Subject: Robot platform for field rounds, 25 a year

Hello,

We do crop inspection rounds for vegetable growers and build our own field equipment. Our crews now carry instruments and sample boxes on foot. We want a low, unmanned four-wheeled robot platform to carry them, 25 a year. Our own mechanics will look after it, often at the field's edge.

It must carry 40 kg on a flat deck with at least 550 x 350 mm free, drive at 1.3 m/s or more, and turn on the spot at the row's end. It has to pass over plants 300 mm high and 200 mm wide, with 150 mm of clearance elsewhere between the wheels. Laden, it must climb a 20 degree slope, and stay put there with the power off. To fit our vans it may measure 1,250 x 850 x 750 mm and weigh 105 kg empty, at most.

It should run 3.8 hours on a charge at an average draw of 300 W. Our depots have 48 V chargers of 10 A. It works in rain, dust and mud, so we ask for IP54. We stock 5.00-10 lug tyres with tubes: 500 mm across, 136 mm wide, bead seat 254 mm, 89 mm between the rim flanges. Please use them. A puncture must be mended without opening a drive or a bearing. The emergency stop must work even if the computer has hung, and a dead robot must be easy to tow away.

We aim at 9,000 euros for each robot, and at most 6,000 euros for all tooling together.

We have a general workshop with lathes, mills, welding, sheet metal work, printers and an assembly bench. Around us are suppliers for forging, mouldings, extrusions, castings, gears, heat treatment, grinding, electronics, rubber and coating.

Regards,
Field equipment manager

The designer's answer:

**What the rounds ask of each wheel**

I budget 80 kg for the empty robot. A tally of the pieces comes nearer 92 kg, an estimate still to be weighed, so I load everything with 132 kg. That is 324 N on each wheel, or 648 N if uneven ground leaves two diagonal wheels to carry it all.

A 20 degree slope asks 132 x 9.81 x sin 20° x 0.25 m / 4 = 28 N m of each wheel. Turning on the spot asks more.

**Turning without steering**

Four steered wheels would spare the soil, but they need four more actuators, pivots and seals. I drive the two sides at different speeds instead. At a friction of 0.8 and equal wheelbase and track, each wheel needs 324 x 0.8 x 0.707 x 0.25 = 46 N m, and 92 if two carry all.

The van would allow a wheelbase of 750 mm, but with a track of 600 that raises the 46 to 51 N m. I take 600 x 600 mm, which gives 1,100 x 736 mm over the tyres. The price is scuffed soil at each turn.

**Keeping the row clear**

A through axle would lie at hub height, 250 mm, and hit a plant of 300. Chains down from motors in the body would clear the row, but need several sealed runs on each side. So each wheel gets its own motor in the hub, on a fixed axle, and the middle stays open.

**Nineteen to one inside a ten-inch rim**

A direct drive has no gears to wear. Yet a 154 mm motor gives 3 N m from 18 mm of length, so 46 N m would take 276 mm, in a wheel 136 mm wide.

I gear the motor. A sun of 24 teeth drives three stepped planets of 72 and 18, and these drive a ring of 114: 72/24 x 114/18 = 19. At an assumed 90% efficiency the wheel gets 3 x 19 x 0.9 = 51 N m rated. The controller limits the peak to 100 N m, which takes 5.8 of the motor's 7.2 N m. At 57 rpm the robot does 1.49 m/s.

At 100 N m each pinion passes 100 / 0.07125 / 3 = 468 N over 6.8 mm of full tooth. That bends its teeth with 468 / (6.8 x 1.25 x 0.31) = 178 MPa, if the planets share evenly. Case-hardened 16MnCr5 endures about 300 MPa under reversing load, so it carries this.

A spring-applied brake of 3 N m works on the rotor, so it holds 57 N m at the wheel. On the slope the lower pair needs about 40 each.

**Grease on one side, motor on the other**

The gears run outboard in grease. A turned partition with a lip seal keeps it off the brake and motor. The shell turns on a 6205 inboard, which locates it, and a sliding 6202 outboard, so the outer cover draws off with its bearing for gear service.

The 42CrMo4 axle is worst loaded in a turn on two wheels, when 366 N pushes sideways at the ground. The outboard bearing then takes (648 x 81.5 + 366 x 250) / 134 = 1.08 kN. At the shoulder of the 20 mm seat, 88.5 mm away, this bends the axle with 121 MPa. With the carrier's 97 N m of torsion that makes 162 MPa; notches and heat treatment are still to be reckoned in.

**A puncture at the field's edge**

A one-piece rim needs tyre levers against a soft aluminium edge. I split the rim into two spun halves, each on its cover's flange under ten M5 screws. Four countersunk M4 beneath each half keep the cover shut. The mechanic lets the tube down and takes off the outer half, and the drive stays closed.

**From axle to frame**

A broached torque plate on the axle's square passes the drive's reaction to the bracket through an 8 mm pin. In the same turn the bracket's fold sees 648 x 0.105 + 366 x 0.38 = 207 N m. A plain plate of 110 x 6 mm would reach 314 MPa before any shock, close to S355's yield, so two gussets are welded in.

Could the floor pan be the frame? The same moment on 110 mm of 2 mm sheet gives 2,800 MPa. So a welded frame of 40 x 40 x 2 mm steel tube takes the brackets, and the pan is kept out of the wheels' load path. The innermost of three M10 bolts sees (648 x 132 + 366 x 382) / 68 = 3.3 kN, against about 23 kN of preload at 46 N m. The bolts clamp on steel collars that pass through the pan, with no soft sheet in the joint.

There is no suspension. It would cost four arms and springs, and at 1.5 m/s I leave the springing to the tyres.

**A deck that is also the hatch**

The lid is the deck. Two aluminium hoops carry it from the frame, so the load bypasses hinges and gasket. A 40 kg box may well be set down on one hoop alone. Doubled for bumps, that is 800 N in its middle, which would bend a 40 x 4 mm strip with about 560 MPa; 5052-H32 yields near 190. So the strip is 8 mm thick: 800 x 300 / 4 / (40 x 8² / 6) = 141 MPa.

Beacon and rear stop button stand behind the rear face, which leaves 633 x 392 mm of deck free between hinges and antenna. Loads are lashed to 16 mm eyes in the gussets.

**Supply, stop and the dead robot**

The run takes 3.8 x 300 = 1,140 Wh. A 48 V, 30 Ah lithium iron phosphate pack holds 1,440 Wh, so 79% is used. It lies in the middle of the floor, between the hoops.

Nobody in front of the robot can reach a stop button at the rear, so a second one stands in the nose. Each has one contact in the feed of the contactor's coil and one in that of the brakes, in series with the other button's. No software can bridge them. A socket in the nose takes 12 V from any battery to lift the brakes for towing, and the gusset eyes take the rope.

The 48 V leads to the rear wheels run along the right rail; signals and the 12 V and 5 V leads run along the left. One 9 mm cable for each wheel leaves the hollow axle at a plug and enters the floor through a gland. The axles stand still, so nothing twists.

**Making twenty-five**

The tooling limit rules out moulds for a hood and dies for hub covers. The body is 2 mm 5052 sheet, laser cut, folded and powder coated. The hub covers are sand cast in A356 and turned; from solid, the inner one would start as a billet of over 10 kg. Gears are cut and hardened outside. The stop housing and busbar cover are printed. Motors, brakes, bearings, seals, battery, controllers, hinges and latches are bought.

**Building it and getting back in**

The frame is welded and bonded into the pan, and the brackets are bolted on from below. Controllers, battery, hoops and the two bench-built trays follow. The hood is sealed on for good, then the lid is fitted. Each hub is built on its axle and pushed into its bracket from outside.

The battery lifts out between the hoops once its straps are off. A tray is 160 mm long and has 146 mm between hoop and hatch edge in front and 160 at the rear, so its hoop comes off first. The cable clips stand over the hoop's screws and must be taken off before that, and at the rear the lid's stay cords too. The screws lie 4 mm outside the hatch's edge, so they need a ball-end key. The tray, 360 mm wide under a hatch of 340, is then tilted out.

**Check against the brief**

- Payload 40 kg: met by calculation, spread over both hoops or all on one. Not shown between them: 800 N there would bend the bare 2 mm lid with 800 x 276 / 4 / (392 x 2² / 6) = 211 MPa, so it needs thicker sheet unless its stiffeners prove enough.
- Free deck: met, 633 x 392 mm.
- Speed: met, 1.49 m/s.
- Turn on the spot: met by calculation, to be tested. 46 N m against 51 rated, and 92 against 100 peak, rest on an assumed friction and efficiency. Both must be measured; if torque falls short, the controller's limit must rise, with gears and axle recalculated.
- Plants: met, over 360 mm high across the middle 200 mm, and 238 mm between the motor plugs.
- Clearance elsewhere: met, 182 mm under the hub drums.
- Slope: met by calculation, 28 N m against 51 rated climbing, and about 40 against the brake's 57 parked.
- Size: met, 1,100 x 736 x 630 mm.
- Mass: met on estimate, 80 kg budgeted and about 92 tallied.
- Run time: met by capacity; the real draw is to be tested.
- 48 V charging at 10 A: met for current, with a 15 A socket and fuse. Your chargers' end voltage and plug must still be checked against the lithium pack.
- IP54: to be tested.
- Stocked tyres, and puncture with the drive shut: met.
- Stop independent of the computer: met by the wiring, with one button at the rear and one in the nose.
- Towing: to be tested.
- 9,000 euros a robot and 6,000 for tooling: not costed. Sheet, sand casting and printing serve them, and the ring gear can be shaped with a stock cutter. Quotes for all pieces, casting patterns and spinning formers must come before release.

These weak spots stay open for you to answer: no suspension, motor cables that hang bare between axle and floor, a payload that must come off before the hatch opens, and trays that come out only after cable clips and a hoop. The cables need a guard, which isn't in the model yet.

design.py (build123d, millimetres) builds the pieces and their assembly, and ends with product, the parts list, where each made piece names the folder of its shop programs. Its other words: bodies: what moves as one, the first standing still; joins: how the copies of a body hold; joints: a tree, each at 0 in the pose drawn; stops: copies that meet at the end of a range; couples: gears, screws, belts and cables; rolls: how it runs on the floor; cables: drawn only; order: each copy with the way it comes from, and how far; show: about six seconds of the product at work; along: threaded on before the wire is fixed; carries: the load of its use; yearly: how many are made in a year; spec: the ratings, loads, sizes and flows of such a product; drives: what moves each axis; tools: tool points with their payload. Part 1 of 4:

FILE: design.py
"""Four-wheel skid-steer field robot with geared hub motors. x forward, y left, z up."""

import math

from build123d import *


# ---------------------------------------------------------------- the whole robot
WHEELBASE = 600
TRACK = 600
TYRE_D = 500
TYRE_W = 136
AXLE_HEIGHT = TYRE_D / 2
# name, end (1 front), side (1 left), angle of the valve
WHEELS = [("front left", 1, 1, 0), ("front right", 1, -1, 5), ("rear right", -1, -1, -80), ("rear left", -1, 1, 153)]

TIGHT = 0.01  # k5 seats of inner rings, on the diameter
HOUSED = 0.02  # N7 seats of the outer rings, which turn; the bearings have C3 play
FLOATING = 0.02  # g6 seats of the inner rings that slide on
PRESS = 0.04  # press fits, on the diameter
SLIP = 0.05  # sliding and bonded fits, on the diameter
WIDE_BOND = 0.12  # the same on the magnet ring and the partition
LEAD = 0.5  # lead-in chamfer
ROOT = 0.5  # inside corners of hardened pieces
TOOTH_LEAD = 1  # chamfer on the ends of teeth that are meshed blind
CLEAR = {3: 3.4, 4: 4.5, 5: 5.5, 6: 6.6, 10: 11}  # clearance holes
PITCH = {3: 0.5, 4: 0.7, 5: 0.8, 6: 1, 10: 1.5}
CLINCH = {3: (4.2, 6.3, 1.5), 4: (5.4, 7.9, 2), 5: (6.4, 8.7, 2)}  # self-clinching nuts: hole, body, height

# ---------------------------------------------------------------- wheel; z runs outboard from the tyre's middle
RIM_D = 254  # bead seat of a 3.50 x 10 rim
RIM_W = 89
RIM_T = 2.5
RIM_FLANGE_D = 286
RIM_LIP = 8
RIM_SEAT = 32  # each rim half lies on its cover's flange, and comes off with the drive shut
LUGS = 16  # on each side
# a lug's stations: z, lead in degrees, radius of its top, radius of its foot, width of its top, width of its foot
LUG_ROWS = [(-7, 16.5, 250, 227, 18, 27), (8, 13, 250, 227, 28, 42), (30, 7, 249, 225, 29, 44), (50, 2.5, 246, 218, 33, 48), (63, 0.5, 241, 205, 37, 52), (68, 0, 230, 196, 34, 44)]
VALVE_D = 7.7  # tyre valve thread 8V1
VALVE_PITCH = 25.4 / 32
VALVE_HOLE = 8.5
VALVE_Z = 26
VALVE_END = 44
ELBOW_FOOT = RIM_SEAT + RIM_T + 1
ELBOW_TILT = 30  # the nose leans out of the rim's well, so that a pump's chuck goes on

SHELL_D = 252
SHELL_BORE = 218
SHELL_W = 54
SHELL_WALL = 3
SHELL_FLANGE = 13.5
SHELL_THREAD = {5: 10, 4: 8.5}  # blind, so that no hole passes the O-rings
SHELL_FLOOR = 1  # the least metal under a drill's point
SHELL_STOP = (107.5, -15)  # radius and face of the partition's shoulder
NOTCH_W = 9  # for the tube's valve
NOTCH_DEPTH = 6
COVER_SCREWS = 10
COVER_PCD = 232
FLANGE_SCREW_ANGLES = (36, 144, 216, 324)  # they hold each cover shut, and lie under the rim half
FLANGE_SINK = (9.4, 0.2)  # countersink for ISO 10642 M4, and how far the head lies below the face
JACK_ANGLES = (72, 252)  # M5 threads that draw a cover off
COVER_D = SHELL_D
COVER_SEAT = SHELL_W / 2
COVER_FLANGE = RIM_SEAT
COVER_CONE_R = 109  # centres the rim half
COVER_PILOT_END = 43
COVER_FACE = 51
COVER_WALL = 4
COVER_INSIDE = COVER_FACE - COVER_WALL
TRIM_R = (96, 102)  # the raised ring on each cover
TRIM_TOP = 54
PAD_ANGLE = 234  # where the ring widens to a pad
SPIGOT_END = 19
SPIGOT_BORE_R = 104.5
SPIGOT_R = (SHELL_BORE - 2 * SLIP) / 2
O_RING = (214, 2)
O_GROOVE = (22, 2.65, 107.4)  # where it starts, width, radius of its floor
BOSS_D = 52
BOSS_END = 65
CAP_D = 50
CAP_T = 3
CAP_BORE = 30
CAP_SPIGOT = 4
CAP_DISH = (34, 1.5)
DRUM_D = 136
DRUM_END = -84
DRUM_BOSS_D = 64
DRUM_BOSS = (-98, -69)
RIBS = 10  # inside the inner cover
RIB_R = 84
RIB_CREST = -34.5

# ---------------------------------------------------------------- hub drive
INNER_BEARING = (25, 52, 15)
OUTER_BEARING = (15, 35, 11)
ROTOR_BEARING = (20, 32, 7)
SEAL = (35, 47, 7)
SEAL_Z = -97
INNER_BEARING_Z = -89
COLLAR = (-74, -56)
COLLAR_D = 32
BORE_CLIP = (55, 2.15)  # groove of DIN 472 52 x 2
AXLE_END = (-146, 60)
AXLE_THREAD = (20, 1.5)
THREAD_RELIEF = (17.6, 3)
JOURNAL_START = -119
AXLE_SQUARE = 21
FLATS_END = -107
CABLE_BORE = 11
SOCKET_THREAD = (12, 1, 10)  # in the axle's end: diameter, pitch, depth
SOCKET = (17, 4, 16, 10)  # collar and its height, coupling thread and its length
PLUG_AXIS = -173
PLUG_ARM = (45, 30)  # lean toward the gland, length
LEAD_SLOT = (10, 14)
LEAD_SLOT_Z = -65
PHASE_LEADS = (5.5, -62)  # three leads of 1.5 mm2: bundle, z of its run
THIN_LEADS = (3.1, -64.5)  # Hall and brake leads: y, z of their run
LEAD_CLIP_AT = (23, -11)
LEAD_CLIP_T = 1.5
SUPPORT_KEY = (4, 10, 2.5, 1.8)  # DIN 6885: width, length, depth in the shaft, depth in the hub
SUPPORT_HUB = (36, -42)
SUPPORT_KEY_Z = (COLLAR[1] + SUPPORT_HUB[1]) / 2
ROTOR_SHOULDER_D = 23.5
ROTOR_BEARING_Z = (-36, -18)
ROTOR_CLIP = (-11, 19, 1.3)  # groove of DIN 471 20 x 1.2: z, diameter, width
CARRIER_Z = 35
CARRIER_T = 9.5
CARRIER_TOP = CARRIER_Z + CARRIER_T
CARRIER_SQUARE = 16
CARRIER_HUB_D = 44
CARRIER_EYE_D = 18
CARRIER_CLIP = (CARRIER_TOP, 14.3, 1.1)  # groove of DIN 471 15 x 1
OUTER_BEARING_Z = COVER_INSIDE
SPACER_FLANGE = (44, 3)
SPACER_LEAD = 1.25  # leaves a face of 32.5; a 6205 asks 30.6

SUPPORT_FLOOR = -48
SUPPORT_BORE = 88
SUPPORT_FLANGE = (124, -44)
SUPPORT_SHOULDER_D = 100
SUPPORT_END = -15
STATOR_BORE = 96
STATOR_D = 140
STACK = (-34, -16)
STATOR_PIN = (3, 6, -28)  # clocks the stack to the Hall board: diameter, length, z
SLOTS = 24
POLES = 20
TOOTH_W = 8
COIL_END = 5
AIR_GAP = 0.6
MAGNET_T = 2
MAGNET_GAP = 6  # between neighbours
MAGNET_RING_D = 154
MAGNET_RING = (-37, -15)  # it overhangs the stack toward the Hall board
LEAD_R = 55.5  # where the motor's leads pass the support's flange
HALL_ANGLE = -45
HALL_R = (50.6, 76)
HALL_SPAN = 50
HALL_SCREW_ANGLE = 19
HALL_SENSOR_R = 72
HALL_NOTCH = (16, 51.5)  # width, radius of its end
HALL_PLUG_R = 55.5
HALL_COPPER_GAP = 1  # between the tracks under the board and the support's flange
BOARD_T = 1.6
BRAKE_D = 84
BRAKE_PILOT_R = BRAKE_D / 2 + SLIP
BRAKE_TOP = -25.5
BRAKE_DISC = (-31.5, -28)
BRAKE_PCD = 74
BRAKE_SCREW_ANGLE = 70
BRAKE_LEAD = (33, 18)
BELL_D = 160
BELL_DISC = (-9, -6)
BELL_SHOULDER_D = 150
BELL_HUB_D = 40
BELL_LEAD = 2  # finds the brake's disc, which floats 0.5 once the brake is lifted
BELL_FLATS = (37, -25)
BELL_BOSS = (54, -20)
BELL_WEB_D = 28
BELL_WINDOWS = (6, 36, 100)  # count, diameter, circle
SUN_PCD = 45
SUN_SCREWS = 4
SUN_FLANGE_T = 4
SUN_SPIGOT = 2.5
SUN_HUB = (SEAL[0], 9.5)  # diameter, end; the partition's seal runs on it
SUN_SHANK_D = 25
SUN_NECK_D = 26.5  # under the teeth's roots, so that the hob runs out
SUN_BORE = 21
SUN_TEETH_Z = (10, 17.5)
PARTITION_SEAL_Z = 1
PARTITION_T = 1.8
PARTITION_WEB = [(30, PARTITION_SEAL_Z), (84, -3.5), (106, SHELL_STOP[1] - PARTITION_T)]  # its dry side
PARTITION_HUB = (42, 53, 9.5)  # bore, diameter, end

MODULE = 1.25
PRESSURE_ANGLE = 20
BACKLASH = 0.08
SUN_TEETH = 24
WHEEL_TEETH = 72
PINION_TEETH = 18
RING_TEETH = 114
PLANET_R = MODULE * (SUN_TEETH + WHEEL_TEETH) / 2
PLANET_ANGLES = (90, 210, 330)
RATIO = WHEEL_TEETH / SUN_TEETH * RING_TEETH / PINION_TEETH
PLANET_WHEEL_Z = (11, 19)
PLANET_FACE = 5
PLANET_HUB_D = 28
PLANET_WINDOWS = (6, 24, 56)  # count, diameter, circle
PINION_END = CARRIER_Z - 0.2
PINION_SHANK_D = 18
PINION_ROOT = 0.3
PINION_KEY = (3, 6, 1.8, 1.4)
BUSH = (10, 12, 20)  # ISO 3547; the bore is that of the fitted bush
BUSH_PLAY = 0.06  # the wheel's press fit takes 0.015 of it
PIN_END_D = 8
FINE_PRESS = 0.025  # ground, in a reamed or ground hole
PIN_HEAD = (22, 2.5)
PIN_NECK_Z = PLANET_WHEEL_Z[0] - 0.2
RING_D = 166
RING_Z = (26, 36)
RING_PCD = 157
RING_SCREWS = 6
RING_BOSS_D = 15
RING_PILOT = 3
RING_THREAD = 7.5

# ---------------------------------------------------------------- body
SHEET = 2
BODY_W = 400
REAR = -390
NOSE = 450
DECK_END = 362
NOSE_ANGLE = 36
DECK = 555
SKIRT = 395
FLOOR = 383
GASKET_GAP = 3
RIM_TOP = DECK - SHEET - GASKET_GAP
NOSE_TOP = RIM_TOP - (NOSE - DECK_END) * math.tan(math.radians(NOSE_ANGLE))
CORNER_GAP = 0.5
HATCH = (-338, 324, 340)  # from, to, width
HATCH_R = 10
GASKET_MARGIN = 1  # from the hatch's edge
GASKET_W = 5
GASKET_T = 5
LID_W = 392
LID_END = 338
STIFFENER = (630, 12, 22)  # length, flange, web
STIFFENER_AT = (-7, 167)  # its middle, and the outside of its web
STIFFENER_HOLES = (-204, -68, 68, 204)  # for the stay cord and cable ties
CORD_HOLE = 4
CORD_Z = (537, 528)  # on the lid, on the hoop
HOOP_CORD_X = -13
HINGE_X = -368
HINGE_Y = 85
HINGE = (60, 34, 2.5, 10)  # length, width, leaf, knuckle
HINGE_HOLES = (11, 20)
LID_OPEN = 105
LATCH_X = 349
LATCH_Y = 140
KEEPER_SCREW_Y = 12
STRIP_T = DECK - RIM_TOP
CATCH_STRIP = (LID_END + 2, 358)
ANTENNA_X = 305
TUB_TOP = 420
TUB_GAP = 1.5  # between tub and hood, all round
TUB_TONGUE = (210, 495)  # carries the display
SKIN_SCREW_Z = 406
SKIN_HOLE = 6.6  # takes up what the bends of tub and cover stray
SIDE_SCREW_X = (-360, -200, 200, 360)
END_SCREW_Y = 170
PANEL_FLANGE = 22
WINDOW = (154, 76)
WINDOW_Z = 440
DISPLAY_STUDS = (182, 60)
DISPLAY_CASE = (166, 92)
DISPLAY_GASKET = (2, 1.5)  # free, squeezed
SPARE_HOLES = (36, 15, 50, 520)  # four plugged holes in the rear panel: pitches, y, z
SPARE_HOLE = 4
STOP_AT = (-158, 480)
STOP_BOX = (68, 24)
STOP_WALL = 4
STOP_SCREWS = 52
STOP_HOLE = 22.3
STOP_FOOT = (34, 3)
STOP_WINDOW = (34, 42)
BEACON_AT = (-438, 146, 508)
BEACON_BASE = (64, 32)
BEACON_LENS = (72, 90)  # diameter, height
LENS_THREAD = (60, 2, 8)  # diameter, pitch, length
BEACON_SCREWS = 36
BEACON_BRACKET = (64, 4, 72, 35)  # width, thickness, reach, height
BEACON_BOLTS = (48, 526)
BEACON_CABLE_HOLE = 8
SWITCH_Z = 452  # isolator, stop and reset buttons, charge and brake release sockets in the nose
ISOLATOR_Y = -120
RESET_Y = 150
CHARGE_Y = 60
RELEASE_Y = 105
NOSE_STOP_Y = -25
STOP_PLATE_D = 60
VENT_X = 400
DRAIN_X = (268, 350)  # on both sides of each cross member
DRAIN_HOLE = 10

# ---------------------------------------------------------------- frame and what it carries
TUBE = 40
TUBE_WALL = 2
TUBE_R = 4
FRAME_Z = FLOOR + SHEET
FRAME_TOP = FRAME_Z + TUBE
RAIL_Y = 168
RAIL_L = 724
CROSS_L = 2 * RAIL_Y - TUBE
BRACKET_W = 110
BRACKET_T = 6
BRACKET_BEND = 10
BRACKET_FACE = -102  # in the wheel's z
BRACKET_BOLTS = [(-42, RAIL_Y), (42, RAIL_Y), (0, 100)]
BRACKET_TOE = (16, 34)  # reach past the third bolt, half width
GUSSET_T = 3
GUSSET_X = 24  # of its inner face; a socket for the axle nut passes between the two
GUSSET_EYE = 16  # for a lashing hook or a tow rope
TORQUE_PLATE = (40, 12, 40, 18)  # diameter, thickness, arm, width of the arm
TORQUE_PIN = (8, 16, 8.1)  # diameter, length, hole in the bracket
THREAD_BUSH = (18, 46.5, 23, 40)  # diameter, length, depth of the thread and of its blind hole
BUSH_COLLAR = (24, 2.5)  # passes the tub, so that the bolt clamps bare steel on steel
BUSH_RELIEF = 6  # unthreaded, for the bolt to stretch
COLLAR_HOLE = 30
RAIL_BUSH = {4: (12, 8), 6: (14, 12)}  # by thread: diameter, length; welded flush into the rails' top
HOOP_X = 158  # the battery lifts out between the hoops, with its plugs
HOOP = (40, 8)  # carries the whole payload on one hoop
HOOP_SCREW_Y = 174
FOOT_HOLE = 7.5  # for M6 in hoops and straps, with room for bending and welding
BATTERY = (240, 280, 135)
BATTERY_HANDLE = (110, 22, 18)
LEDGE = (200, 25, 4)
PAD = (200, 14, 4)
PAD_SQUEEZE = 1
BATTERY_Z = FRAME_Z + LEDGE[2] + PAD[2] - PAD_SQUEEZE
STRAP_X = 90
STRAP_SCREW_Y = 160  # a driver reaches it through the hatch
STRAP_W = 25
STRAP_SINK = 2  # depth of the battery's strap channels
TRAY_X = 260
TRAY = (160, 360)
MOUNT = (15, 15)
MOUNT_X = (200, 300)
TRAY_Z = FRAME_TOP + MOUNT[1]
TRAY_TOP = TRAY_Z + SHEET
CONTROLLER = (100, 76, 30)
CONTROLLER_AT = (205, 48)
CONTROLLER_HOLES = (84, 60)
GLAND_Y = TRACK / 2 + PLUG_AXIS
# units on the trays: x, y, and the pitch of their two screws along x
MAIN_FUSE = (250, -132, 56)
CONTACTOR = (305, -80, 36)
FUSE_BLOCK = (220, -78, 50)
CONVERTER_FUSES = (305, 66, 40)
CHARGE_FUSE = (215, 68, 34)
CONVERTER_12 = (230, 118, 58)
CONVERTER_5 = (305, 118, 42)
COMPUTER = (-260, -65, 80)
RECEIVER = (-260, -138, 40)
BUSBAR = (140, 16, 5)
BUSBAR_Y = (-15, 20)
BUSBAR_FEET = 116
BUSBAR_TERMINALS = (-33, -11, 11, 33)
INSULATOR_H = 20
BUSBAR_COVER = (148, 61, 36, 2.4)  # length, width, height over the tray, wall
BUSBAR_COVER_SKIRT = 14  # its lower edge
BUSBAR_COVER_POSTS = (90, 10)  # pitch, diameter
BUSBAR_NOTCH = 9
BOARD = (100, 130)
BOARD_Y = 65
BOARD_HOLES = [(44, 59), (44, -59), (-44, 59), (-44, -59), (28, 0), (-28, 0)]
STANDOFF = (4.2, 10)
BOARD_PLUGS = {"supply": (40, 44), "contactor": (40, 26), "reset": (40, 10), "front drives": (40, -11), "rear drives": (40, -39), "stop": (-40, -39), "computer": (-40, -13), "receiver": (-40, 6), "beacon": (-40, 44),
               "release": (-20, -50), "charge": (-40, 24), "nose stop": (0, 50)}
CLIP_Z = 505

LOW = (Align.CENTER, Align.CENTER, Align.MIN)
HIGH = (Align.CENTER, Align.CENTER, Align.MAX)


# ---------------------------------------------------------------- sketches that many pieces share
def polar(radius, angle):
    return radius * math.cos(math.radians(angle)), radius * math.sin(math.radians(angle))


def ring_of(count, circle, start=0):
    return [polar(circle / 2, start + 360 * k / count) for k in range(count)]


def grid(wide, high, x=0, y=0):
    return [(x + a * wide / 2, y + b * high / 2) for a in (1, -1) for b in (1, -1)]


def corners(points):
    """Works a closed list of corners out to (u, v, r), where r is the arc that ends there (anticlockwise above 0).
    A corner's third number is its radius, or its chamfer if below 0."""
    path = []
    for before, here, after in zip([points[-1], *points], points, [*points[1:], points[0]]):
        size = here[2] if len(here) > 2 else 0
        if not size:
            path.append((here[0], here[1], 0))
            continue
        at = Vector(*here[:2])
        back, on = (Vector(*before[:2]) - at).normalized(), (Vector(*after[:2]) - at).normalized()
        reach = -size if size < 0 else size / math.tan(math.acos(back.dot(on)) / 2)
        a, b = at + back * reach, at + on * reach
        path += [(a.X, a.Y, 0), (b.X, b.Y, math.copysign(size, on.cross(back).Z) if size > 0 else 0)]
    return path


def outline(points, plane=Plane.XY):
    """The face inside the corners."""
    path, edges = corners(points), []
    for (u0, v0, _), (u1, v1, r) in zip([path[-1], *path], path):
        a, b = Vector(u0, v0), Vector(u1, v1)
        if r:
            bulge = math.copysign(abs(r) - math.sqrt(r * r - (b - a).length ** 2 / 4), r)
            edges.append(Edge.make_three_point_arc(a, (a + b) / 2 + (b - a).normalized().cross(Vector(0, 0, bulge)), b))
        elif (b - a).length > 1e-6:
            edges.append(Edge.make_line(a, b))
    face = Face(Wire(edges))
    return plane * (face if face.normal_at().Z > 0 else -face)


def section(points):
    """Half section (radius, z) of a round piece."""
    return outline(points, Plane.XZ)


def other_skin(points, thickness):
    """The corners one thickness to the left of a line of corners."""
    spots = [Vector(*p) for p in points]
    lefts = [Vector(0, 0, 1).cross((b - a).normalized()) for a, b in zip(spots, spots[1:])]
    moved = [p + (a + b) * (thickness / (1 + a.dot(b))) for p, a, b in zip(spots, [lefts[0], *lefts], [*lefts, lefts[-1]])]
    return [(p.X, p.Y) for p in moved]


def skins(points, thickness, radius):
    """Both skins of a bent sheet, with their bend radii; the metal lies to the left of the points."""
    spots = [Vector(*p) for p in points]
    left = [(b - a).cross(c - b).Z > 0 for a, b, c in zip(spots, spots[1:], spots[2:])]
    near = [0, *(radius + thickness * turn for turn in left), 0]
    far = [0, *(radius + thickness * (not turn) for turn in left), 0]
    return [(*p, r) for p, r in zip(points, near)], [(*p, r) for p, r in zip(other_skin(points, thickness), far)]


def folded(points, thickness, radius, plane):
    """Section of a bent sheet."""
    near, far = skins(points, thickness, radius)
    return outline(near + far[::-1], plane)


def flatted(diameter, across, z=0):
    """A round with two flats that face along x."""
    with BuildSketch(Plane.XY.offset(z), mode=Mode.PRIVATE) as shape:
        Circle(diameter / 2)
        Rectangle(across, 2 * diameter, mode=Mode.INTERSECT)
    return shape.sketch


def squared(diameter, across, z=0):
    """A round with four flats."""
    with BuildSketch(Plane.XY.offset(z), mode=Mode.PRIVATE) as shape:
        Circle(diameter / 2)
        Rectangle(across, across, mode=Mode.INTERSECT)
    return shape.sketch


def flank(teeth, radius, thinner):
    """Half the angle of an involute tooth at that radius, in degrees."""
    pressure = math.radians(PRESSURE_ANGLE)
    base = MODULE * teeth / 2 * math.cos(pressure)
    here = math.acos(min(base / radius, 1))
    return math.degrees((math.pi / 2 - thinner / MODULE) / teeth + math.tan(pressure) - pressure - math.tan(here) + here)


def tooth_radii(teeth, inside=False):
    """Root and tip of a gear's outline; for a ring, of the hole in it."""
    pitch = MODULE * teeth / 2
    return (pitch - 0.9 * MODULE, pitch + 1.25 * MODULE) if inside else (pitch - 1.25 * MODULE, pitch + MODULE)


def toothed(teeth, z, inside=False):
    """Outline of a spur gear with a tooth on +x."""
    root, tip = tooth_radii(teeth, inside)
    thinner = -BACKLASH if inside else BACKLASH
    foot = max(root, MODULE * teeth / 2 * math.cos(math.radians(PRESSURE_ANGLE)))
    step, edges = 360 / teeth, []
    for k in range(teeth):
        at = lambda radius, side, turn=0: Vector(*polar(radius, (k + turn) * step + side * flank(teeth, radius, thinner)), z)
        middle = 0.6 * foot + 0.4 * tip
        rise = [Edge.make_line(at(root, -1), at(foot, -1))] if foot > root else []
        fall = [Edge.make_line(at(foot, 1), at(root, 1))] if foot > root else []
        edges += [*rise, Edge.make_three_point_arc(at(foot, -1), at(middle, -1), at(tip, -1)), Edge.make_three_point_arc(at(tip, -1), at(tip, 0), at(tip, 1)),
                  Edge.make_three_point_arc(at(tip, 1), at(middle, 1), at(foot, 1)), *fall, Edge.make_three_point_arc(at(root, 1), at(root, 0, 0.5), at(root, -1, 1))]
    return Face(Wire(edges))


def tooth_lead(tip, z, out, way):
    """Half section of what is turned off the teeth's ends; out is 1 for teeth that point outward, way is 1 for the end that looks along +z."""
    return section([(tip - out * TOOTH_LEAD, z), (tip + out, z), (tip + out, z - way * (TOOTH_LEAD + 1))])


def discs(places, diameter, plane=Plane.XY):
    """A pattern of round holes."""
    with BuildSketch(plane, mode=Mode.PRIVATE) as shape:
        with Locations(*places):
            Circle(diameter / 2)
    return shape.sketch


def level(z):
    return Plane.XY.offset(z)


def across(x):
    """Upright plane across the robot; its u is y and its v is z."""
    return Plane.YZ.offset(x)


def along(y):
    """Upright plane along the robot; its u is x and its v is z."""
    return Plane.XZ.offset(-y)


# ---------------------------------------------------------------- wheel: made pieces
COVER_HOLES = ring_of(COVER_SCREWS, COVER_PCD, 180 / COVER_SCREWS)
VALVE_AT = [(COVER_PCD / 2, 0)]
FLANGE_SCREW_AT, JACK_AT = ([polar(COVER_PCD / 2, angle) for angle in angles] for angles in (FLANGE_SCREW_ANGLES, JACK_ANGLES))
RIM_HOLE_D = 2 * COVER_CONE_R + 0.6
RIM_LINE = [(RIM_HOLE_D / 2, RIM_SEAT), (RIM_D / 2, RIM_SEAT), (RIM_D / 2, RIM_W / 2), (RIM_FLANGE_D / 2 - 5, RIM_W / 2), (RIM_FLANGE_D / 2, RIM_W / 2 + RIM_LIP)]


def make_rim_half():
    with BuildPart() as rim:
        revolve(folded(RIM_LINE, RIM_T, RIM_T, Plane.XZ), Axis.Z)
        extrude(discs(COVER_HOLES, CLEAR[5]), RIM_W, mode=Mode.SUBTRACT)
        extrude(discs(VALVE_AT, VALVE_HOLE), RIM_W, mode=Mode.SUBTRACT)
    return rim.part


SHELL_RECESS = (SHELL_D / 2 - SHELL_WALL, SHELL_W / 2 - SHELL_FLANGE)
NOTCH_R = COVER_PCD / 2
SHELL_TAPS = {5: COVER_HOLES, 4: FLANGE_SCREW_AT}


def valve_notch(z):
    with BuildSketch(level(z), mode=Mode.PRIVATE) as shape:
        SlotCenterPoint((SHELL_D / 2, 0), (NOTCH_R, 0), NOTCH_W)
    return shape.sketch


def make_hub_shell():
    out, bore, end = SHELL_D / 2, SHELL_BORE / 2, SHELL_W / 2
    recess, land = SHELL_RECESS
    with BuildPart() as shell:
        revolve(section([(bore, -end, -1), (out, -end, -LEAD), (out, end, -LEAD), (bore, end, -1), (bore, land), (recess, land), (recess, -land),
                         (SHELL_STOP[0], -land), SHELL_STOP, (bore, SHELL_STOP[1])]), Axis.Z)
        for way in (1, -1):
            for size, places in SHELL_TAPS.items():
                extrude(discs(places, size, level(way * end)), -way * SHELL_THREAD[size], mode=Mode.SUBTRACT)
        extrude(valve_notch(end), -NOTCH_DEPTH, mode=Mode.SUBTRACT)
    return shell.part


# What both covers share, from the spigot's end round the flange to the raised ring
COVER_SPIGOT = [(SPIGOT_BORE_R, SPIGOT_END), (SPIGOT_R, SPIGOT_END, -1), (SPIGOT_R, O_GROOVE[0]), (O_GROOVE[2], O_GROOVE[0]), (O_GROOVE[2], sum(O_GROOVE[:2])), (SPIGOT_R, sum(O_GROOVE[:2])), (SPIGOT_R, COVER_SEAT)]
COVER_RIM = [(COVER_D / 2, COVER_SEAT, -LEAD), (COVER_D / 2, COVER_FLANGE, -LEAD), (COVER_CONE_R, COVER_FLANGE), (COVER_CONE_R, COVER_PILOT_END)]
COVER_CROWN = [(COVER_CONE_R - 1, COVER_FACE - 1, 4), (TRIM_R[1] + 0.5, COVER_FACE - 1, 1), (TRIM_R[1], TRIM_TOP), (TRIM_R[0], TRIM_TOP), (TRIM_R[0] - 1, COVER_FACE, 2)]
COVER_HOLLOW = [(SPIGOT_BORE_R - 0.8, COVER_INSIDE, 5)]
OUTER_SEAT_R = (OUTER_BEARING[1] - HOUSED) / 2
OUTER_SEAT_END = OUTER_BEARING_Z + OUTER_BEARING[2]
OUTER_BOSS = [(BOSS_D / 2 + 0.6, COVER_FACE, 3), (BOSS_D / 2, BOSS_END)]
OUTER_BORE = [(CAP_BORE / 2, BOSS_END, -LEAD), (CAP_BORE / 2, OUTER_SEAT_END), (OUTER_SEAT_R, OUTER_SEAT_END), (OUTER_SEAT_R, COVER_INSIDE, -LEAD)]
RING_HOLES = ring_of(RING_SCREWS, RING_PCD)
RING_BOSS_TOP = RING_Z[1] - RING_PILOT


def trim_pad(z):
    """Outline of the pad on the raised ring."""
    return outline([polar(r, PAD_ANGLE + a) for r, a in ((TRIM_R[1] - 1, -13), (TRIM_R[1] + 4, -6), (TRIM_R[1] + 4, 6), (TRIM_R[1] - 1, 13), (TRIM_R[0] + 2, 0))], level(z))


def ring_boss(stock=0):
    """Half section of a boss that carries the ring gear."""
    return section([(0, RING_BOSS_TOP - stock), (RING_BOSS_D / 2, RING_BOSS_TOP - stock), (RING_BOSS_D / 2 + 0.5, COVER_INSIDE + 0.05, 3), (RING_BOSS_D / 2 + 4, COVER_INSIDE + 0.05),
                    (RING_BOSS_D / 2 + 4, COVER_INSIDE + 1), (0, COVER_INSIDE + 1)])


def flange_holes(way):
    """What is drilled in a cover's flange; way is 1 for the outer cover."""
    face, sink, hole = way * COVER_FLANGE, FLANGE_SINK[0] / 2, CLEAR[4] / 2
    countersink = Solid.revolve(section([(0, face), (sink, face), (hole, face - way * (sink - hole)), (hole, way * COVER_SEAT), (0, way * COVER_SEAT)]), 360, Axis.Z)
    with BuildPart(mode=Mode.PRIVATE) as holes:
        for places, diameter in ((COVER_HOLES, CLEAR[5]), (JACK_AT, 5)):
            extrude(discs(places, diameter, level(face)), way * (COVER_SEAT - COVER_FLANGE))
        with Locations(*FLANGE_SCREW_AT):
            add(countersink)
    return holes.part


def make_outer_cover():
    holes = flange_holes(1)
    boss = Solid.revolve(ring_boss(), 360, Axis.Z)
    with BuildPart() as cover:
        revolve(section(COVER_SPIGOT + COVER_RIM + COVER_CROWN + OUTER_BOSS + OUTER_BORE + COVER_HOLLOW), Axis.Z)
        extrude(trim_pad(COVER_INSIDE + 1), TRIM_TOP - COVER_INSIDE - 1)
        with Locations(*RING_HOLES):
            add(boss)
        with Locations((0, 0, RING_Z[1])):  # seat and pilot of the ring gear
            Cylinder(RING_D / 2, 2 * RING_PILOT, align=HIGH, mode=Mode.SUBTRACT)
        extrude(discs(RING_HOLES, 4, level(RING_Z[1])), RING_THREAD, mode=Mode.SUBTRACT)
        add(holes, mode=Mode.SUBTRACT)
        extrude(valve_notch(COVER_SEAT), COVER_FLANGE - COVER_SEAT, mode=Mode.SUBTRACT)
    return cover.part


def inboard(points):
    return [(p[0], -p[1], *p[2:]) for p in points]


INNER_SEAT_R = (INNER_BEARING[1] - HOUSED) / 2
DRUM_OUTSIDE = [(DRUM_D / 2 + 1, -COVER_FACE, 3), (DRUM_D / 2, DRUM_END, 5), (DRUM_BOSS_D / 2 + 0.5, DRUM_END, 3), (DRUM_BOSS_D / 2, DRUM_BOSS[0])]
DRUM_BORE = [(SEAL[1] / 2, DRUM_BOSS[0], -LEAD), (SEAL[1] / 2, INNER_BEARING_Z), (INNER_SEAT_R, INNER_BEARING_Z), (INNER_SEAT_R, COLLAR[0]), (BORE_CLIP[0] / 2, COLLAR[0]),
             (BORE_CLIP[0] / 2, COLLAR[0] + BORE_CLIP[1]), (INNER_SEAT_R, COLLAR[0] + BORE_CLIP[1]), (INNER_SEAT_R, DRUM_BOSS[1], -LEAD)]
DRUM_INSIDE = [(DRUM_BOSS_D / 2, DRUM_BOSS[1]), (DRUM_BOSS_D / 2 + 0.5, DRUM_END + 5, 3), (DRUM_D / 2 - COVER_WALL - 0.2, DRUM_END + 5, 3), (DRUM_D / 2 - COVER_WALL + 1, -COVER_INSIDE, 4)]


def ribbed_cover(profile):
    """The inner cover's round body with its pad, and its ribs with their draft and root radii."""
    foot, crest = -COVER_INSIDE - 1, RIB_CREST
    rib = Solid.make_loft([outline([(r, -w), (SPIGOT_BORE_R + 1, -w), (SPIGOT_BORE_R + 1, w), (r, w)], level(z)).outer_wire() for r, w, z in ((RIB_R, 2.4, foot), (SPIGOT_BORE_R - 3, 1.8, crest))], True)
    with BuildPart() as cover:
        revolve(section(profile), Axis.Z)
        with PolarLocations(0, RIBS, 90 / RIBS):
            add(rib)
        fillet([edge for edge in cover.edges(Select.NEW) if 5 < edge.length < 15], 2)
        extrude(trim_pad(-TRIM_TOP), TRIM_TOP - COVER_INSIDE - 1)
    return cover.part


def make_inner_cover():
    body = ribbed_cover(inboard(COVER_SPIGOT + COVER_RIM + COVER_CROWN) + DRUM_OUTSIDE + DRUM_BORE + DRUM_INSIDE + inboard(COVER_HOLLOW))
    holes = flange_holes(-1)
    with BuildPart() as cover:
        add(body)
        add(holes, mode=Mode.SUBTRACT)
    return cover.part


CAP_SPIGOT_R = (CAP_BORE - SLIP) / 2


def make_hub_cap():
    spigot, top = CAP_SPIGOT_R, BOSS_END + CAP_T
    with BuildPart() as cap:
        revolve(section([(0, BOSS_END - CAP_SPIGOT), (spigot, BOSS_END - CAP_SPIGOT, -LEAD), (spigot, BOSS_END), (CAP_D / 2, BOSS_END), (CAP_D / 2, top, -1),
                         (CAP_DISH[0] / 2, top), (CAP_DISH[0] / 2, top - CAP_DISH[1]), (0, top - CAP_DISH[1])]), Axis.Z)
    return cap.part


# ---------------------------------------------------------------- hub drive: made pieces
JOURNAL_R = (INNER_BEARING[0] - SLIP) / 2
SUPPORT_SEAT_R = (INNER_BEARING[0] + PRESS) / 2
SHAFT_R = (ROTOR_BEARING[0] - SLIP) / 2
END_R = (OUTER_BEARING[0] - FLOATING) / 2  # the outer cover draws off with its bearing, for service of the gears
ROTOR_SEAT_R = (ROTOR_BEARING[0] - FLOATING) / 2  # the bell slides on by hand; shoulder and circlip hold its two inner rings
CABLE_BORE_END = LEAD_SLOT_Z + LEAD_SLOT[1] / 2
# The axle's outline, from each end to the collar, without its grooves
AXLE_INBOARD = [(AXLE_THREAD[0] / 2, AXLE_END[0], -1.2), (AXLE_THREAD[0] / 2, JOURNAL_START), (JOURNAL_R, JOURNAL_START, -LEAD), (JOURNAL_R, INNER_BEARING_Z - 1),
                ((INNER_BEARING[0] + TIGHT) / 2, INNER_BEARING_Z), ((INNER_BEARING[0] + TIGHT) / 2, COLLAR[0]), (COLLAR_D / 2, COLLAR[0], -LEAD)]
AXLE_OUTBOARD = [(END_R, AXLE_END[1], -LEAD), (END_R, CARRIER_TOP), (SHAFT_R, CARRIER_TOP, -LEAD), (SHAFT_R, ROTOR_CLIP[0] + 5),
                 (ROTOR_SEAT_R, ROTOR_CLIP[0] + 4), (ROTOR_SEAT_R, ROTOR_BEARING_Z[0]), (ROTOR_SHOULDER_D / 2, ROTOR_BEARING_Z[0]), (ROTOR_SHOULDER_D / 2, SUPPORT_HUB[1]),
                 (SUPPORT_SEAT_R, SUPPORT_HUB[1], -LEAD), (SUPPORT_SEAT_R, COLLAR[1]), (COLLAR_D / 2, COLLAR[1], -LEAD)]
AXLE_GROOVES = [(JOURNAL_START - THREAD_RELIEF[1], *THREAD_RELIEF), ROTOR_CLIP, CARRIER_CLIP]
SUPPORT_KEY_FLOOR = INNER_BEARING[0] / 2 - SUPPORT_KEY[2]


def make_axle():
    point = CABLE_BORE / 2 * math.tan(math.radians(20))
    mouth, thread_end = SOCKET_THREAD[0] / 2, AXLE_END[0] + SOCKET_THREAD[2]
    with BuildPart() as axle:
        revolve(section([(0, CABLE_BORE_END + point), (CABLE_BORE / 2, CABLE_BORE_END), (CABLE_BORE / 2, thread_end), (mouth, thread_end), (mouth, AXLE_END[0]),
                         *AXLE_INBOARD, *AXLE_OUTBOARD[::-1], (0, AXLE_END[1])]), Axis.Z)
        for z, floor, wide in AXLE_GROOVES:
            revolve(section([(floor / 2, z), (COLLAR_D / 2, z), (COLLAR_D / 2, z + wide), (floor / 2, z + wide)]), Axis.Z, mode=Mode.SUBTRACT)
        for square, start, end in ((AXLE_SQUARE, JOURNAL_START, FLATS_END), (CARRIER_SQUARE, CARRIER_Z, CARRIER_TOP)):
            with BuildSketch(level(start)):
                with PolarLocations((square - SLIP) / 2 + 5, 4):
                    Rectangle(10, COLLAR_D)
            extrude(amount=end - start, mode=Mode.SUBTRACT)
        with BuildSketch(Plane.YZ):  # the leads leave the bore here
            with Locations((0, LEAD_SLOT_Z)):
                SlotOverall(LEAD_SLOT[1], LEAD_SLOT[0], rotation=90)
        extrude(amount=COLLAR_D, mode=Mode.SUBTRACT)
        with BuildSketch(across(-SUPPORT_KEY_FLOOR)):
            with Locations((0, SUPPORT_KEY_Z)):
                SlotOverall(SUPPORT_KEY[1], SUPPORT_KEY[0], rotation=90)
        extrude(amount=-5, mode=Mode.SUBTRACT)
    return axle.part


SPACER_OUTSIDE = [(SEAL[0] / 2, INNER_BEARING_Z, -SPACER_LEAD), (SEAL[0] / 2, BRACKET_FACE + SPACER_FLANGE[1], 1), (SPACER_FLANGE[0] / 2, BRACKET_FACE + SPACER_FLANGE[1], -LEAD), (SPACER_FLANGE[0] / 2, BRACKET_FACE)]


def make_axle_spacer():
    with BuildPart() as spacer:
        revolve(section([*SPACER_OUTSIDE, (INNER_BEARING[0] / 2, BRACKET_FACE), (INNER_BEARING[0] / 2, INNER_BEARING_Z, -0.3)]), Axis.Z)
    return spacer.part


STATOR_SEAT_R = (STATOR_BORE - SLIP) / 2
SUPPORT_CUP = [(STATOR_SEAT_R, SUPPORT_END, -LEAD), (STATOR_SEAT_R, STACK[0]), (SUPPORT_SHOULDER_D / 2, STACK[0]), (SUPPORT_SHOULDER_D / 2, SUPPORT_FLANGE[1]), (SUPPORT_FLANGE[0] / 2, SUPPORT_FLANGE[1], -LEAD)]
SUPPORT_BACK = [(STATOR_BORE / 2, COLLAR[1], -3), (STATOR_BORE / 2, SUPPORT_FLOOR), (SUPPORT_FLANGE[0] / 2, SUPPORT_FLOOR, -LEAD)]
BRAKE_HOLES = ring_of(3, BRAKE_PCD, BRAKE_SCREW_ANGLE)
HALL_HOLES = [polar(HALL_PLUG_R, side * HALL_SCREW_ANGLE) for side in (1, -1)]
HALL_TAPS = [polar(HALL_PLUG_R, HALL_ANGLE + side * HALL_SCREW_ANGLE) for side in (1, -1)]
PHASE_HOLE = 9
LEAD_HOLES = {PHASE_HOLE: [(LEAD_R, 0)], 5: [BRAKE_LEAD]}
STATOR_PIN_PLANE = Plane((*polar(SUPPORT_BORE / 2, HALL_ANGLE), STATOR_PIN[2]), (0, 0, 1), (*polar(1, HALL_ANGLE), 0))


def make_stator_support():
    bore, hub = INNER_BEARING[0] / 2, SUPPORT_HUB[0] / 2
    with BuildPart() as support:
        revolve(section([(bore, COLLAR[1], -LEAD), *SUPPORT_BACK, *SUPPORT_CUP[::-1], (SUPPORT_BORE / 2, SUPPORT_END, -LEAD), (SUPPORT_BORE / 2, SUPPORT_HUB[1]),
                         (BRAKE_PILOT_R, SUPPORT_HUB[1]), (BRAKE_PILOT_R, SUPPORT_FLOOR), (hub, SUPPORT_FLOOR), (hub, SUPPORT_HUB[1]), (bore, SUPPORT_HUB[1])]), Axis.Z)
        with Locations((-(bore + SUPPORT_KEY[3]) / 2, 0, COLLAR[1])):
            Box(bore + SUPPORT_KEY[3], SUPPORT_KEY[0], SUPPORT_HUB[1] - COLLAR[1], align=LOW, mode=Mode.SUBTRACT)
        for diameter, places in ((4, BRAKE_HOLES), (3, [*HALL_TAPS, LEAD_CLIP_AT]), *LEAD_HOLES.items()):
            extrude(discs(places, diameter, level(COLLAR[1])), SUPPORT_FLANGE[1] - COLLAR[1], mode=Mode.SUBTRACT)
        extrude(discs([(0, 0)], STATOR_PIN[0], STATOR_PIN_PLANE), STATOR_PIN[1], both=True, mode=Mode.SUBTRACT)
        with BuildSketch(level(SUPPORT_FLOOR)):  # for the Hall board's plug
            with PolarLocations(HALL_NOTCH[1] + 10, 1, HALL_ANGLE):
                RectangleRounded(20, HALL_NOTCH[0], 3)
        extrude(amount=SUPPORT_FLANGE[1] - SUPPORT_FLOOR, mode=Mode.SUBTRACT)
    return support.part


BELL_MOUTH = ROTOR_BEARING_Z[0]
BELL_SEAT_R = (ROTOR_BEARING[1] - HOUSED) / 2
BELL_RING_R = (MAGNET_RING_D + WIDE_BOND) / 2
SUN_HOLES = ring_of(SUN_SCREWS, SUN_PCD, 45)
BELL_HOLES = ring_of(BELL_WINDOWS[0], BELL_WINDOWS[2])


def make_rotor_bell():
    inner, outer = ROTOR_BEARING_Z[0] + ROTOR_BEARING[2], ROTOR_BEARING_Z[1]
    with BuildPart() as bell:
        revolve(section([(BELL_SEAT_R, BELL_MOUTH, -LEAD), (BELL_HUB_D / 2, BELL_MOUTH, -BELL_LEAD), (BELL_HUB_D / 2, BELL_BOSS[1]), (BELL_BOSS[0] / 2, BELL_BOSS[1]), (BELL_BOSS[0] / 2, BELL_DISC[0]),
                         (BELL_SHOULDER_D / 2, BELL_DISC[0]), (BELL_SHOULDER_D / 2, MAGNET_RING[1]), (BELL_RING_R, MAGNET_RING[1]), (BELL_RING_R, BELL_MOUTH, -LEAD), (BELL_D / 2, BELL_MOUTH),
                         (BELL_D / 2, BELL_DISC[1], -1), (BELL_SEAT_R, BELL_DISC[1], -LEAD), (BELL_SEAT_R, outer), (BELL_WEB_D / 2, outer), (BELL_WEB_D / 2, inner), (BELL_SEAT_R, inner)]), Axis.Z)
        with Locations(*[(0, side * (BELL_FLATS[0] / 2 + 2), BELL_MOUTH) for side in (1, -1)]):  # these drive the brake's disc
            Box(BELL_HUB_D, 4, BELL_FLATS[1] - BELL_MOUTH, align=LOW, mode=Mode.SUBTRACT)
        extrude(discs(BELL_HOLES, BELL_WINDOWS[1], level(BELL_DISC[0])), 10, mode=Mode.SUBTRACT)
        extrude(discs(SUN_HOLES, 3, level(BELL_BOSS[1])), 20, mode=Mode.SUBTRACT)
    return bell.part


SUN_FLANGE_TOP = BELL_DISC[1] + SUN_FLANGE_T
SUN_SPIGOT_R = BELL_SEAT_R - SLIP / 2
SUN_SHANK_R = (SUN_SHANK_D + PRESS) / 2
SUN_FLANGE_FRONT = [(SUN_HUB[0] / 2, SUN_HUB[1], -SPACER_LEAD), (SUN_HUB[0] / 2, SUN_FLANGE_TOP, 1), (BELL_BOSS[0] / 2, SUN_FLANGE_TOP, -LEAD)]
SUN_FLANGE_BACK = [(SUN_SPIGOT_R, BELL_DISC[1] - SUN_SPIGOT, -LEAD), (SUN_SPIGOT_R, BELL_DISC[1]), (BELL_BOSS[0] / 2, BELL_DISC[1])]


def make_sun_flange():
    bore = SUN_SHANK_D / 2
    with BuildPart() as flange:
        revolve(section([(bore, BELL_DISC[1] - SUN_SPIGOT), *SUN_FLANGE_BACK, *SUN_FLANGE_FRONT[::-1], (bore, SUN_HUB[1], -0.3)]), Axis.Z)
        extrude(discs(SUN_HOLES, CLEAR[3], level(BELL_DISC[1])), SUN_FLANGE_T, mode=Mode.SUBTRACT)
    return flange.part


def make_sun_gear():
    back, shoulder, neck = BELL_DISC[1], SUN_HUB[1], SUN_NECK_D / 2
    with BuildPart() as sun:
        revolve(section([(0, back), (SUN_SHANK_R, back, -LEAD), (SUN_SHANK_R, shoulder, 0.3), (neck, shoulder), (neck, SUN_TEETH_Z[0]), (0, SUN_TEETH_Z[0])]), Axis.Z)
        extrude(toothed(SUN_TEETH, SUN_TEETH_Z[0]), SUN_TEETH_Z[1] - SUN_TEETH_Z[0], dir=(0, 0, 1))
        revolve(tooth_lead(tooth_radii(SUN_TEETH)[1], SUN_TEETH_Z[1], 1, 1), Axis.Z, mode=Mode.SUBTRACT)
        Cylinder(SUN_BORE / 2, 100, mode=Mode.SUBTRACT)
    return sun.part


PARTITION_R = (SHELL_BORE - WIDE_BOND) / 2
PARTITION_END = 0.2 - SPIGOT_END  # the inner cover's spigot stands behind it
# Each side from the rim to the hub
PARTITION_DRY = [(PARTITION_WEB[-1][0], PARTITION_END), *PARTITION_WEB[::-1], (SEAL[1] / 2, PARTITION_SEAL_Z, -LEAD), (SEAL[1] / 2, PARTITION_SEAL_Z + SEAL[2]), (PARTITION_HUB[0] / 2, PARTITION_SEAL_Z + SEAL[2])]
PARTITION_WET = [(PARTITION_R, SHELL_STOP[1], -LEAD), *[(r, z + PARTITION_T) for r, z in PARTITION_WEB[::-1]], (PARTITION_HUB[1] / 2, PARTITION_SEAL_Z + PARTITION_T, 1), (PARTITION_HUB[1] / 2, PARTITION_HUB[2])]


def make_partition():
    """Turns with the shell, and keeps the gears' grease from brake and motor."""
    with BuildPart() as partition:
        revolve(section([(PARTITION_R, PARTITION_END), *PARTITION_WET, (PARTITION_HUB[0] / 2, PARTITION_HUB[2]), *PARTITION_DRY[::-1]]), Axis.Z)
    return partition.part


PLANET_HOLES = ring_of(PLANET_WINDOWS[0], PLANET_WINDOWS[2], 30)
PINION_KEY_FLOOR = PINION_SHANK_D / 2 - PINION_KEY[2]
PINION_SHANK_R = (PINION_SHANK_D + FINE_PRESS) / 2
PINION_KEY_Z = sum(PLANET_WHEEL_Z) / 2


def make_planet_wheel():
    reach, face = PINION_SHANK_D / 2 + PINION_KEY[3], PLANET_WHEEL_Z[0] + PLANET_FACE
    with BuildPart() as wheel:
        extrude(toothed(WHEEL_TEETH, PLANET_WHEEL_Z[0]), PLANET_FACE, dir=(0, 0, 1))
        extrude(discs([(0, 0)], PLANET_HUB_D, level(face)), PLANET_WHEEL_Z[1] - face)
        fillet(wheel.edges(Select.LAST).filter_by_position(Axis.Z, face, face).filter_by(lambda edge: edge.length > 50), ROOT)
        with BuildSketch():
            Circle(PINION_SHANK_D / 2)
            with Locations((reach / 2, 0)):  # keyway and keyseat each lie under a tooth, so all planets are timed alike
                Rectangle(reach, PINION_KEY[0])
            with Locations(*PLANET_HOLES):
                Circle(PLANET_WINDOWS[1] / 2)
        extrude(amount=PLANET_WHEEL_Z[1], mode=Mode.SUBTRACT)
        with Locations((0, 0, PLANET_WHEEL_Z[1])):
            Cone(PINION_SHANK_D / 2, PINION_SHANK_D / 2 + LEAD, LEAD, align=HIGH, mode=Mode.SUBTRACT)
    return wheel.part


def make_planet_pinion():
    start, shoulder = PLANET_WHEEL_Z
    shank = PINION_SHANK_R
    with BuildPart() as pinion:
        revolve(section([(0, start), (shank, start, -0.3), (shank, shoulder, PINION_ROOT), (shank + ROOT, shoulder), (shank + ROOT, PINION_END), (0, PINION_END)]), Axis.Z)
        extrude(toothed(PINION_TEETH, shoulder), PINION_END - shoulder, dir=(0, 0, 1))
        revolve(tooth_lead(tooth_radii(PINION_TEETH)[1], PINION_END, 1, 1), Axis.Z, mode=Mode.SUBTRACT)
        Cylinder(BUSH[1] / 2, 100, mode=Mode.SUBTRACT)
        with BuildSketch(across(PINION_KEY_FLOOR)):
            with Locations((0, PINION_KEY_Z)):
                SlotOverall(PINION_KEY[1], PINION_KEY[0], rotation=90)
        extrude(amount=3, mode=Mode.SUBTRACT)
    return pinion.part


PIN_R = (BUSH[0] - BUSH_PLAY) / 2
PIN_END_R = (PIN_END_D + FINE_PRESS) / 2


def make_planet_pin():
    end, head = CARRIER_TOP, PIN_NECK_Z - PIN_HEAD[1]
    with BuildPart() as pin:
        revolve(section([(0, end), (PIN_END_R, end, -LEAD), (PIN_END_R, CARRIER_Z), (PIN_R, CARRIER_Z), (PIN_R, PIN_NECK_Z, ROOT), (PIN_HEAD[0] / 2, PIN_NECK_Z), (PIN_HEAD[0] / 2, head), (0, head)]), Axis.Z)
    return pin.part


PLANET_PLACES = [polar(PLANET_R, angle) for angle in PLANET_ANGLES]


def make_carrier():
    with BuildPart() as carrier:
        with BuildSketch(level(CARRIER_Z)):
            Circle(CARRIER_HUB_D / 2)
            with PolarLocations(PLANET_R / 2, len(PLANET_ANGLES), PLANET_ANGLES[0]):
                SlotCenterToCenter(PLANET_R, CARRIER_EYE_D)
        extrude(amount=CARRIER_T)
        fillet([e for e in carrier.edges().filter_by(Axis.Z) if abs(math.hypot(e.center().X, e.center().Y) - CARRIER_HUB_D / 2) < 0.01 and abs(e.center().Y) > 0.01], 6)
        extrude(squared(ROTOR_BEARING[0], CARRIER_SQUARE, CARRIER_Z), CARRIER_T, mode=Mode.SUBTRACT)
        extrude(discs(PLANET_PLACES, PIN_END_D, level(CARRIER_Z)), CARRIER_T, mode=Mode.SUBTRACT)
    return carrier.part


RING_R = (RING_D - SLIP) / 2

def make_ring_gear():
    with BuildPart() as ring:
        revolve(section([(0, RING_Z[0]), (RING_R, RING_Z[0]), (RING_R, RING_Z[1], -LEAD), (0, RING_Z[1])]), Axis.Z)
        extrude(toothed(RING_TEETH, RING_Z[0], inside=True), RING_Z[1] - RING_Z[0], dir=(0, 0, 1), mode=Mode.SUBTRACT)
        revolve(tooth_lead(tooth_radii(RING_TEETH, inside=True)[0], RING_Z[0], -1, -1), Axis.Z, mode=Mode.SUBTRACT)
        extrude(discs(RING_HOLES, CLEAR[4]), RING_Z[1], mode=Mode.SUBTRACT)
    return ring.part


def make_hall_board():
    half = HALL_SPAN / 2
    with BuildPart() as board:
        with BuildSketch():
            Circle(HALL_R[1])
            Circle(HALL_R[0], mode=Mode.SUBTRACT)
            Polygon((0, 0), polar(2 * HALL_R[1], -half), polar(2 * HALL_R[1], half), align=None, mode=Mode.INTERSECT)
        extrude(amount=BOARD_T)
        extrude(discs(HALL_HOLES, 3.2), BOARD_T, mode=Mode.SUBTRACT)
    return board.part


BRACKET_SEAT = FRAME_Z - BUSH_COLLAR[1]
BRACKET_TOP = BRACKET_SEAT - AXLE_HEIGHT
BRACKET_HOLES = [(x, y - TRACK / 2) for x, y in BRACKET_BOLTS]  # x and z of the wheel
BRACKET_BACK = BRACKET_FACE - BRACKET_T
BRACKET_END = BRACKET_HOLES[2][1] - BRACKET_TOE[0]
TORQUE_PIN_AT = [(0, TORQUE_PLATE[2])]


def make_axle_bracket():
    half, toe = BRACKET_W / 2, BRACKET_END
    heel = BRACKET_HOLES[0][1] - BRACKET_TOE[0]
    with BuildPart() as bracket:
        extrude(folded([(BRACKET_TOP, toe), (BRACKET_TOP, BRACKET_FACE), (0, BRACKET_FACE)], BRACKET_T, BRACKET_BEND, Plane.YZ), half, both=True)
        extrude(discs([(0, 0)], BRACKET_W, level(BRACKET_BACK)), BRACKET_T)
        for side in (1, -1):  # the foot tapers to its third bolt
            extrude(outline([(side * half, heel), (side * half, toe), (side * BRACKET_TOE[1], toe)], along(BRACKET_TOP)), BRACKET_T, mode=Mode.SUBTRACT)
        extrude(discs(BRACKET_HOLES, CLEAR[10], along(BRACKET_TOP)), BRACKET_T, mode=Mode.SUBTRACT)
        for places, diameter in (([(0, 0)], INNER_BEARING[0]), (TORQUE_PIN_AT, TORQUE_PIN[2])):
            extrude(discs(places, diameter, level(BRACKET_BACK)), BRACKET_T, mode=Mode.SUBTRACT)
    return bracket.part


def make_gusset():
    """Two are welded into each bracket's fold."""
    under, back, toe = BRACKET_TOP - BRACKET_T, BRACKET_BACK, BRACKET_END + 4
    with BuildPart() as gusset:
        extrude(outline([(-34, back), (under, back, -BRACKET_BEND - 2), (under, toe), (under - 8, toe, 3), (under - 30, back - 32, 30), (-10, back - 30, 20), (-34, back - 8, 3)], Plane.YZ), GUSSET_T)
        extrude(discs([(under - 20, back - 20)], GUSSET_EYE, Plane.YZ), GUSSET_T, mode=Mode.SUBTRACT)
    return gusset.part


def make_torque_plate():
    """Its broached square takes the drive's reaction, and its pin passes that to the bracket."""
    diameter, thickness, arm, wide = TORQUE_PLATE
    with BuildPart() as plate:
        with BuildSketch():
            Circle(diameter / 2)
            with Locations((0, arm / 2)):
                SlotCenterToCenter(arm, wide, rotation=90)
        extrude(amount=thickness)
        extrude(squared(INNER_BEARING[0], AXLE_SQUARE), thickness, mode=Mode.SUBTRACT)
        extrude(discs(TORQUE_PIN_AT, TORQUE_PIN[0]), thickness, mode=Mode.SUBTRACT)
    return plate.part


# ---------------------------------------------------------------- wheel and hub drive: bought pieces
TYRE_INSIDE = [(RIM_D / 2 + 13, 36, 12), (153, 52, 20), (177, 62, 36), (211, 56, 20), (223, 32, 50)]
TYRE_CROWN = (233, 226)
TUBE_SKINS = (0.1, 1.6)  # of the inner tube, from the tyre's inside


def make_tyre():
    bead, flange = RIM_D / 2, RIM_W / 2
    outside = [(bead, RIM_SEAT + 1), (bead, flange, 3), (RIM_FLANGE_D / 2 - 4.8, flange, 5), (RIM_FLANGE_D / 2 + 2, flange + RIM_LIP + 1), (153, 60, 20), (177, 68.5, 42), (217, 62, 25), (229, 36, 55)]
    rows = []
    for z, lead, top, foot, top_w, foot_w in LUG_ROWS:
        rows.append(outline([(foot, -foot_w / 2), (top - 0.6, -top_w / 2), (top, 0), (top - 0.6, top_w / 2), (foot, foot_w / 2)], level(z)).rotate(Axis.Z, -lead).outer_wire())
    lug = Solid.make_loft(rows, True)
    with BuildPart() as tyre:
        half = [*outside, (TYRE_CROWN[0], 0, 130)]
        revolve(section([*half, *inboard(outside)[::-1], *inboard(TYRE_INSIDE), (TYRE_CROWN[1], 0, 120), *TYRE_INSIDE[::-1]]), Axis.Z)
        for side in (1, -1):  # the moulding's ring on each sidewall
            revolve(section([(188, side * 63), (188.6, side * 67.3), (190, side * 67.1), (190.6, side * 63)]), Axis.Z)
        with PolarLocations(0, LUGS):
            add(lug)
        with PolarLocations(0, LUGS, 180 / LUGS):
            add(lug.mirror(Plane.XY))
    return tyre.part


def make_inner_tube():
    def skin(gap):
        side = [(SHELL_D / 2 + gap, RIM_SEAT - gap, 3), *[(r - gap * (r - 170) / 45, z - gap * z / 50, round_) for r, z, round_ in TYRE_INSIDE]]
        return section([*side, (TYRE_CROWN[1] - gap, 0, 120), *inboard(side)[::-1]])

    with BuildPart() as tube:
        revolve(skin(TUBE_SKINS[0]), Axis.Z)
        revolve(skin(TUBE_SKINS[1]), Axis.Z, mode=Mode.SUBTRACT)
        extrude(discs([(0, VALVE_Z)], VALVE_D - 1, across(SHELL_D / 2 - 1)), 4, mode=Mode.SUBTRACT)
    return tube.part


def make_tube_valve():
    r, base = VALVE_AT[0][0], SHELL_D / 2 + TUBE_SKINS[1]
    with BuildPart() as valve:
        extrude(discs(VALVE_AT, VALVE_D, level(VALVE_Z - VALVE_D / 2)), VALVE_END - VALVE_Z + VALVE_D / 2)
        extrude(discs([(0, VALVE_Z)], VALVE_D - 1, across(r)), base + 1 - r)
        revolve(section([(base, VALVE_Z - 12), (base + 1.5, VALVE_Z - 12), (base + 1.5, VALVE_Z + 2), (base, VALVE_Z + 2)]).rotate(Axis.Z, -5), Axis.Z, 10)  # its base, inside the tube
    return valve.part


def make_valve_elbow():
    nose = Plane((*VALVE_AT[0], VALVE_END - 1), (1, 0, 0), (0, *polar(1, 180 - ELBOW_TILT)))
    with BuildPart() as elbow:
        extrude(discs(VALVE_AT, 11, level(ELBOW_FOOT)), VALVE_END + 3 - ELBOW_FOOT)
        extrude(discs([(0, 0)], VALVE_D, nose), 16)
        extrude(discs([(0, 0)], 9.5, nose.offset(16)), 11)  # the dust cap
        extrude(discs(VALVE_AT, VALVE_D, level(ELBOW_FOOT)), VALVE_END - ELBOW_FOOT + 0.5, mode=Mode.SUBTRACT)
    return elbow.part


def make_stator():
    with BuildPart() as stator:
        with BuildSketch(level(STACK[0])):
            Circle(STATOR_D / 2)
            Circle(STATOR_D / 2 - 2.5, mode=Mode.SUBTRACT)
            with PolarLocations(STATOR_D / 2 - 1, SLOTS, 180 / SLOTS):
                Rectangle(5, 2.4, mode=Mode.SUBTRACT)
            Circle(STATOR_BORE / 2 + 5)
            with PolarLocations(STATOR_BORE / 2 + 12, SLOTS):
                Rectangle(17, TOOTH_W)
            Circle(STATOR_BORE / 2, mode=Mode.SUBTRACT)
            with PolarLocations(SUPPORT_BORE / 2, 1, HALL_ANGLE):  # the clocking notch, under a tooth
                Rectangle(2 * STATOR_PIN[1] + 0.4, STATOR_PIN[0] + 0.2, mode=Mode.SUBTRACT)
        extrude(amount=STACK[1] - STACK[0])
    return stator.part


WINDING_END = STACK[0] - COIL_END - 1
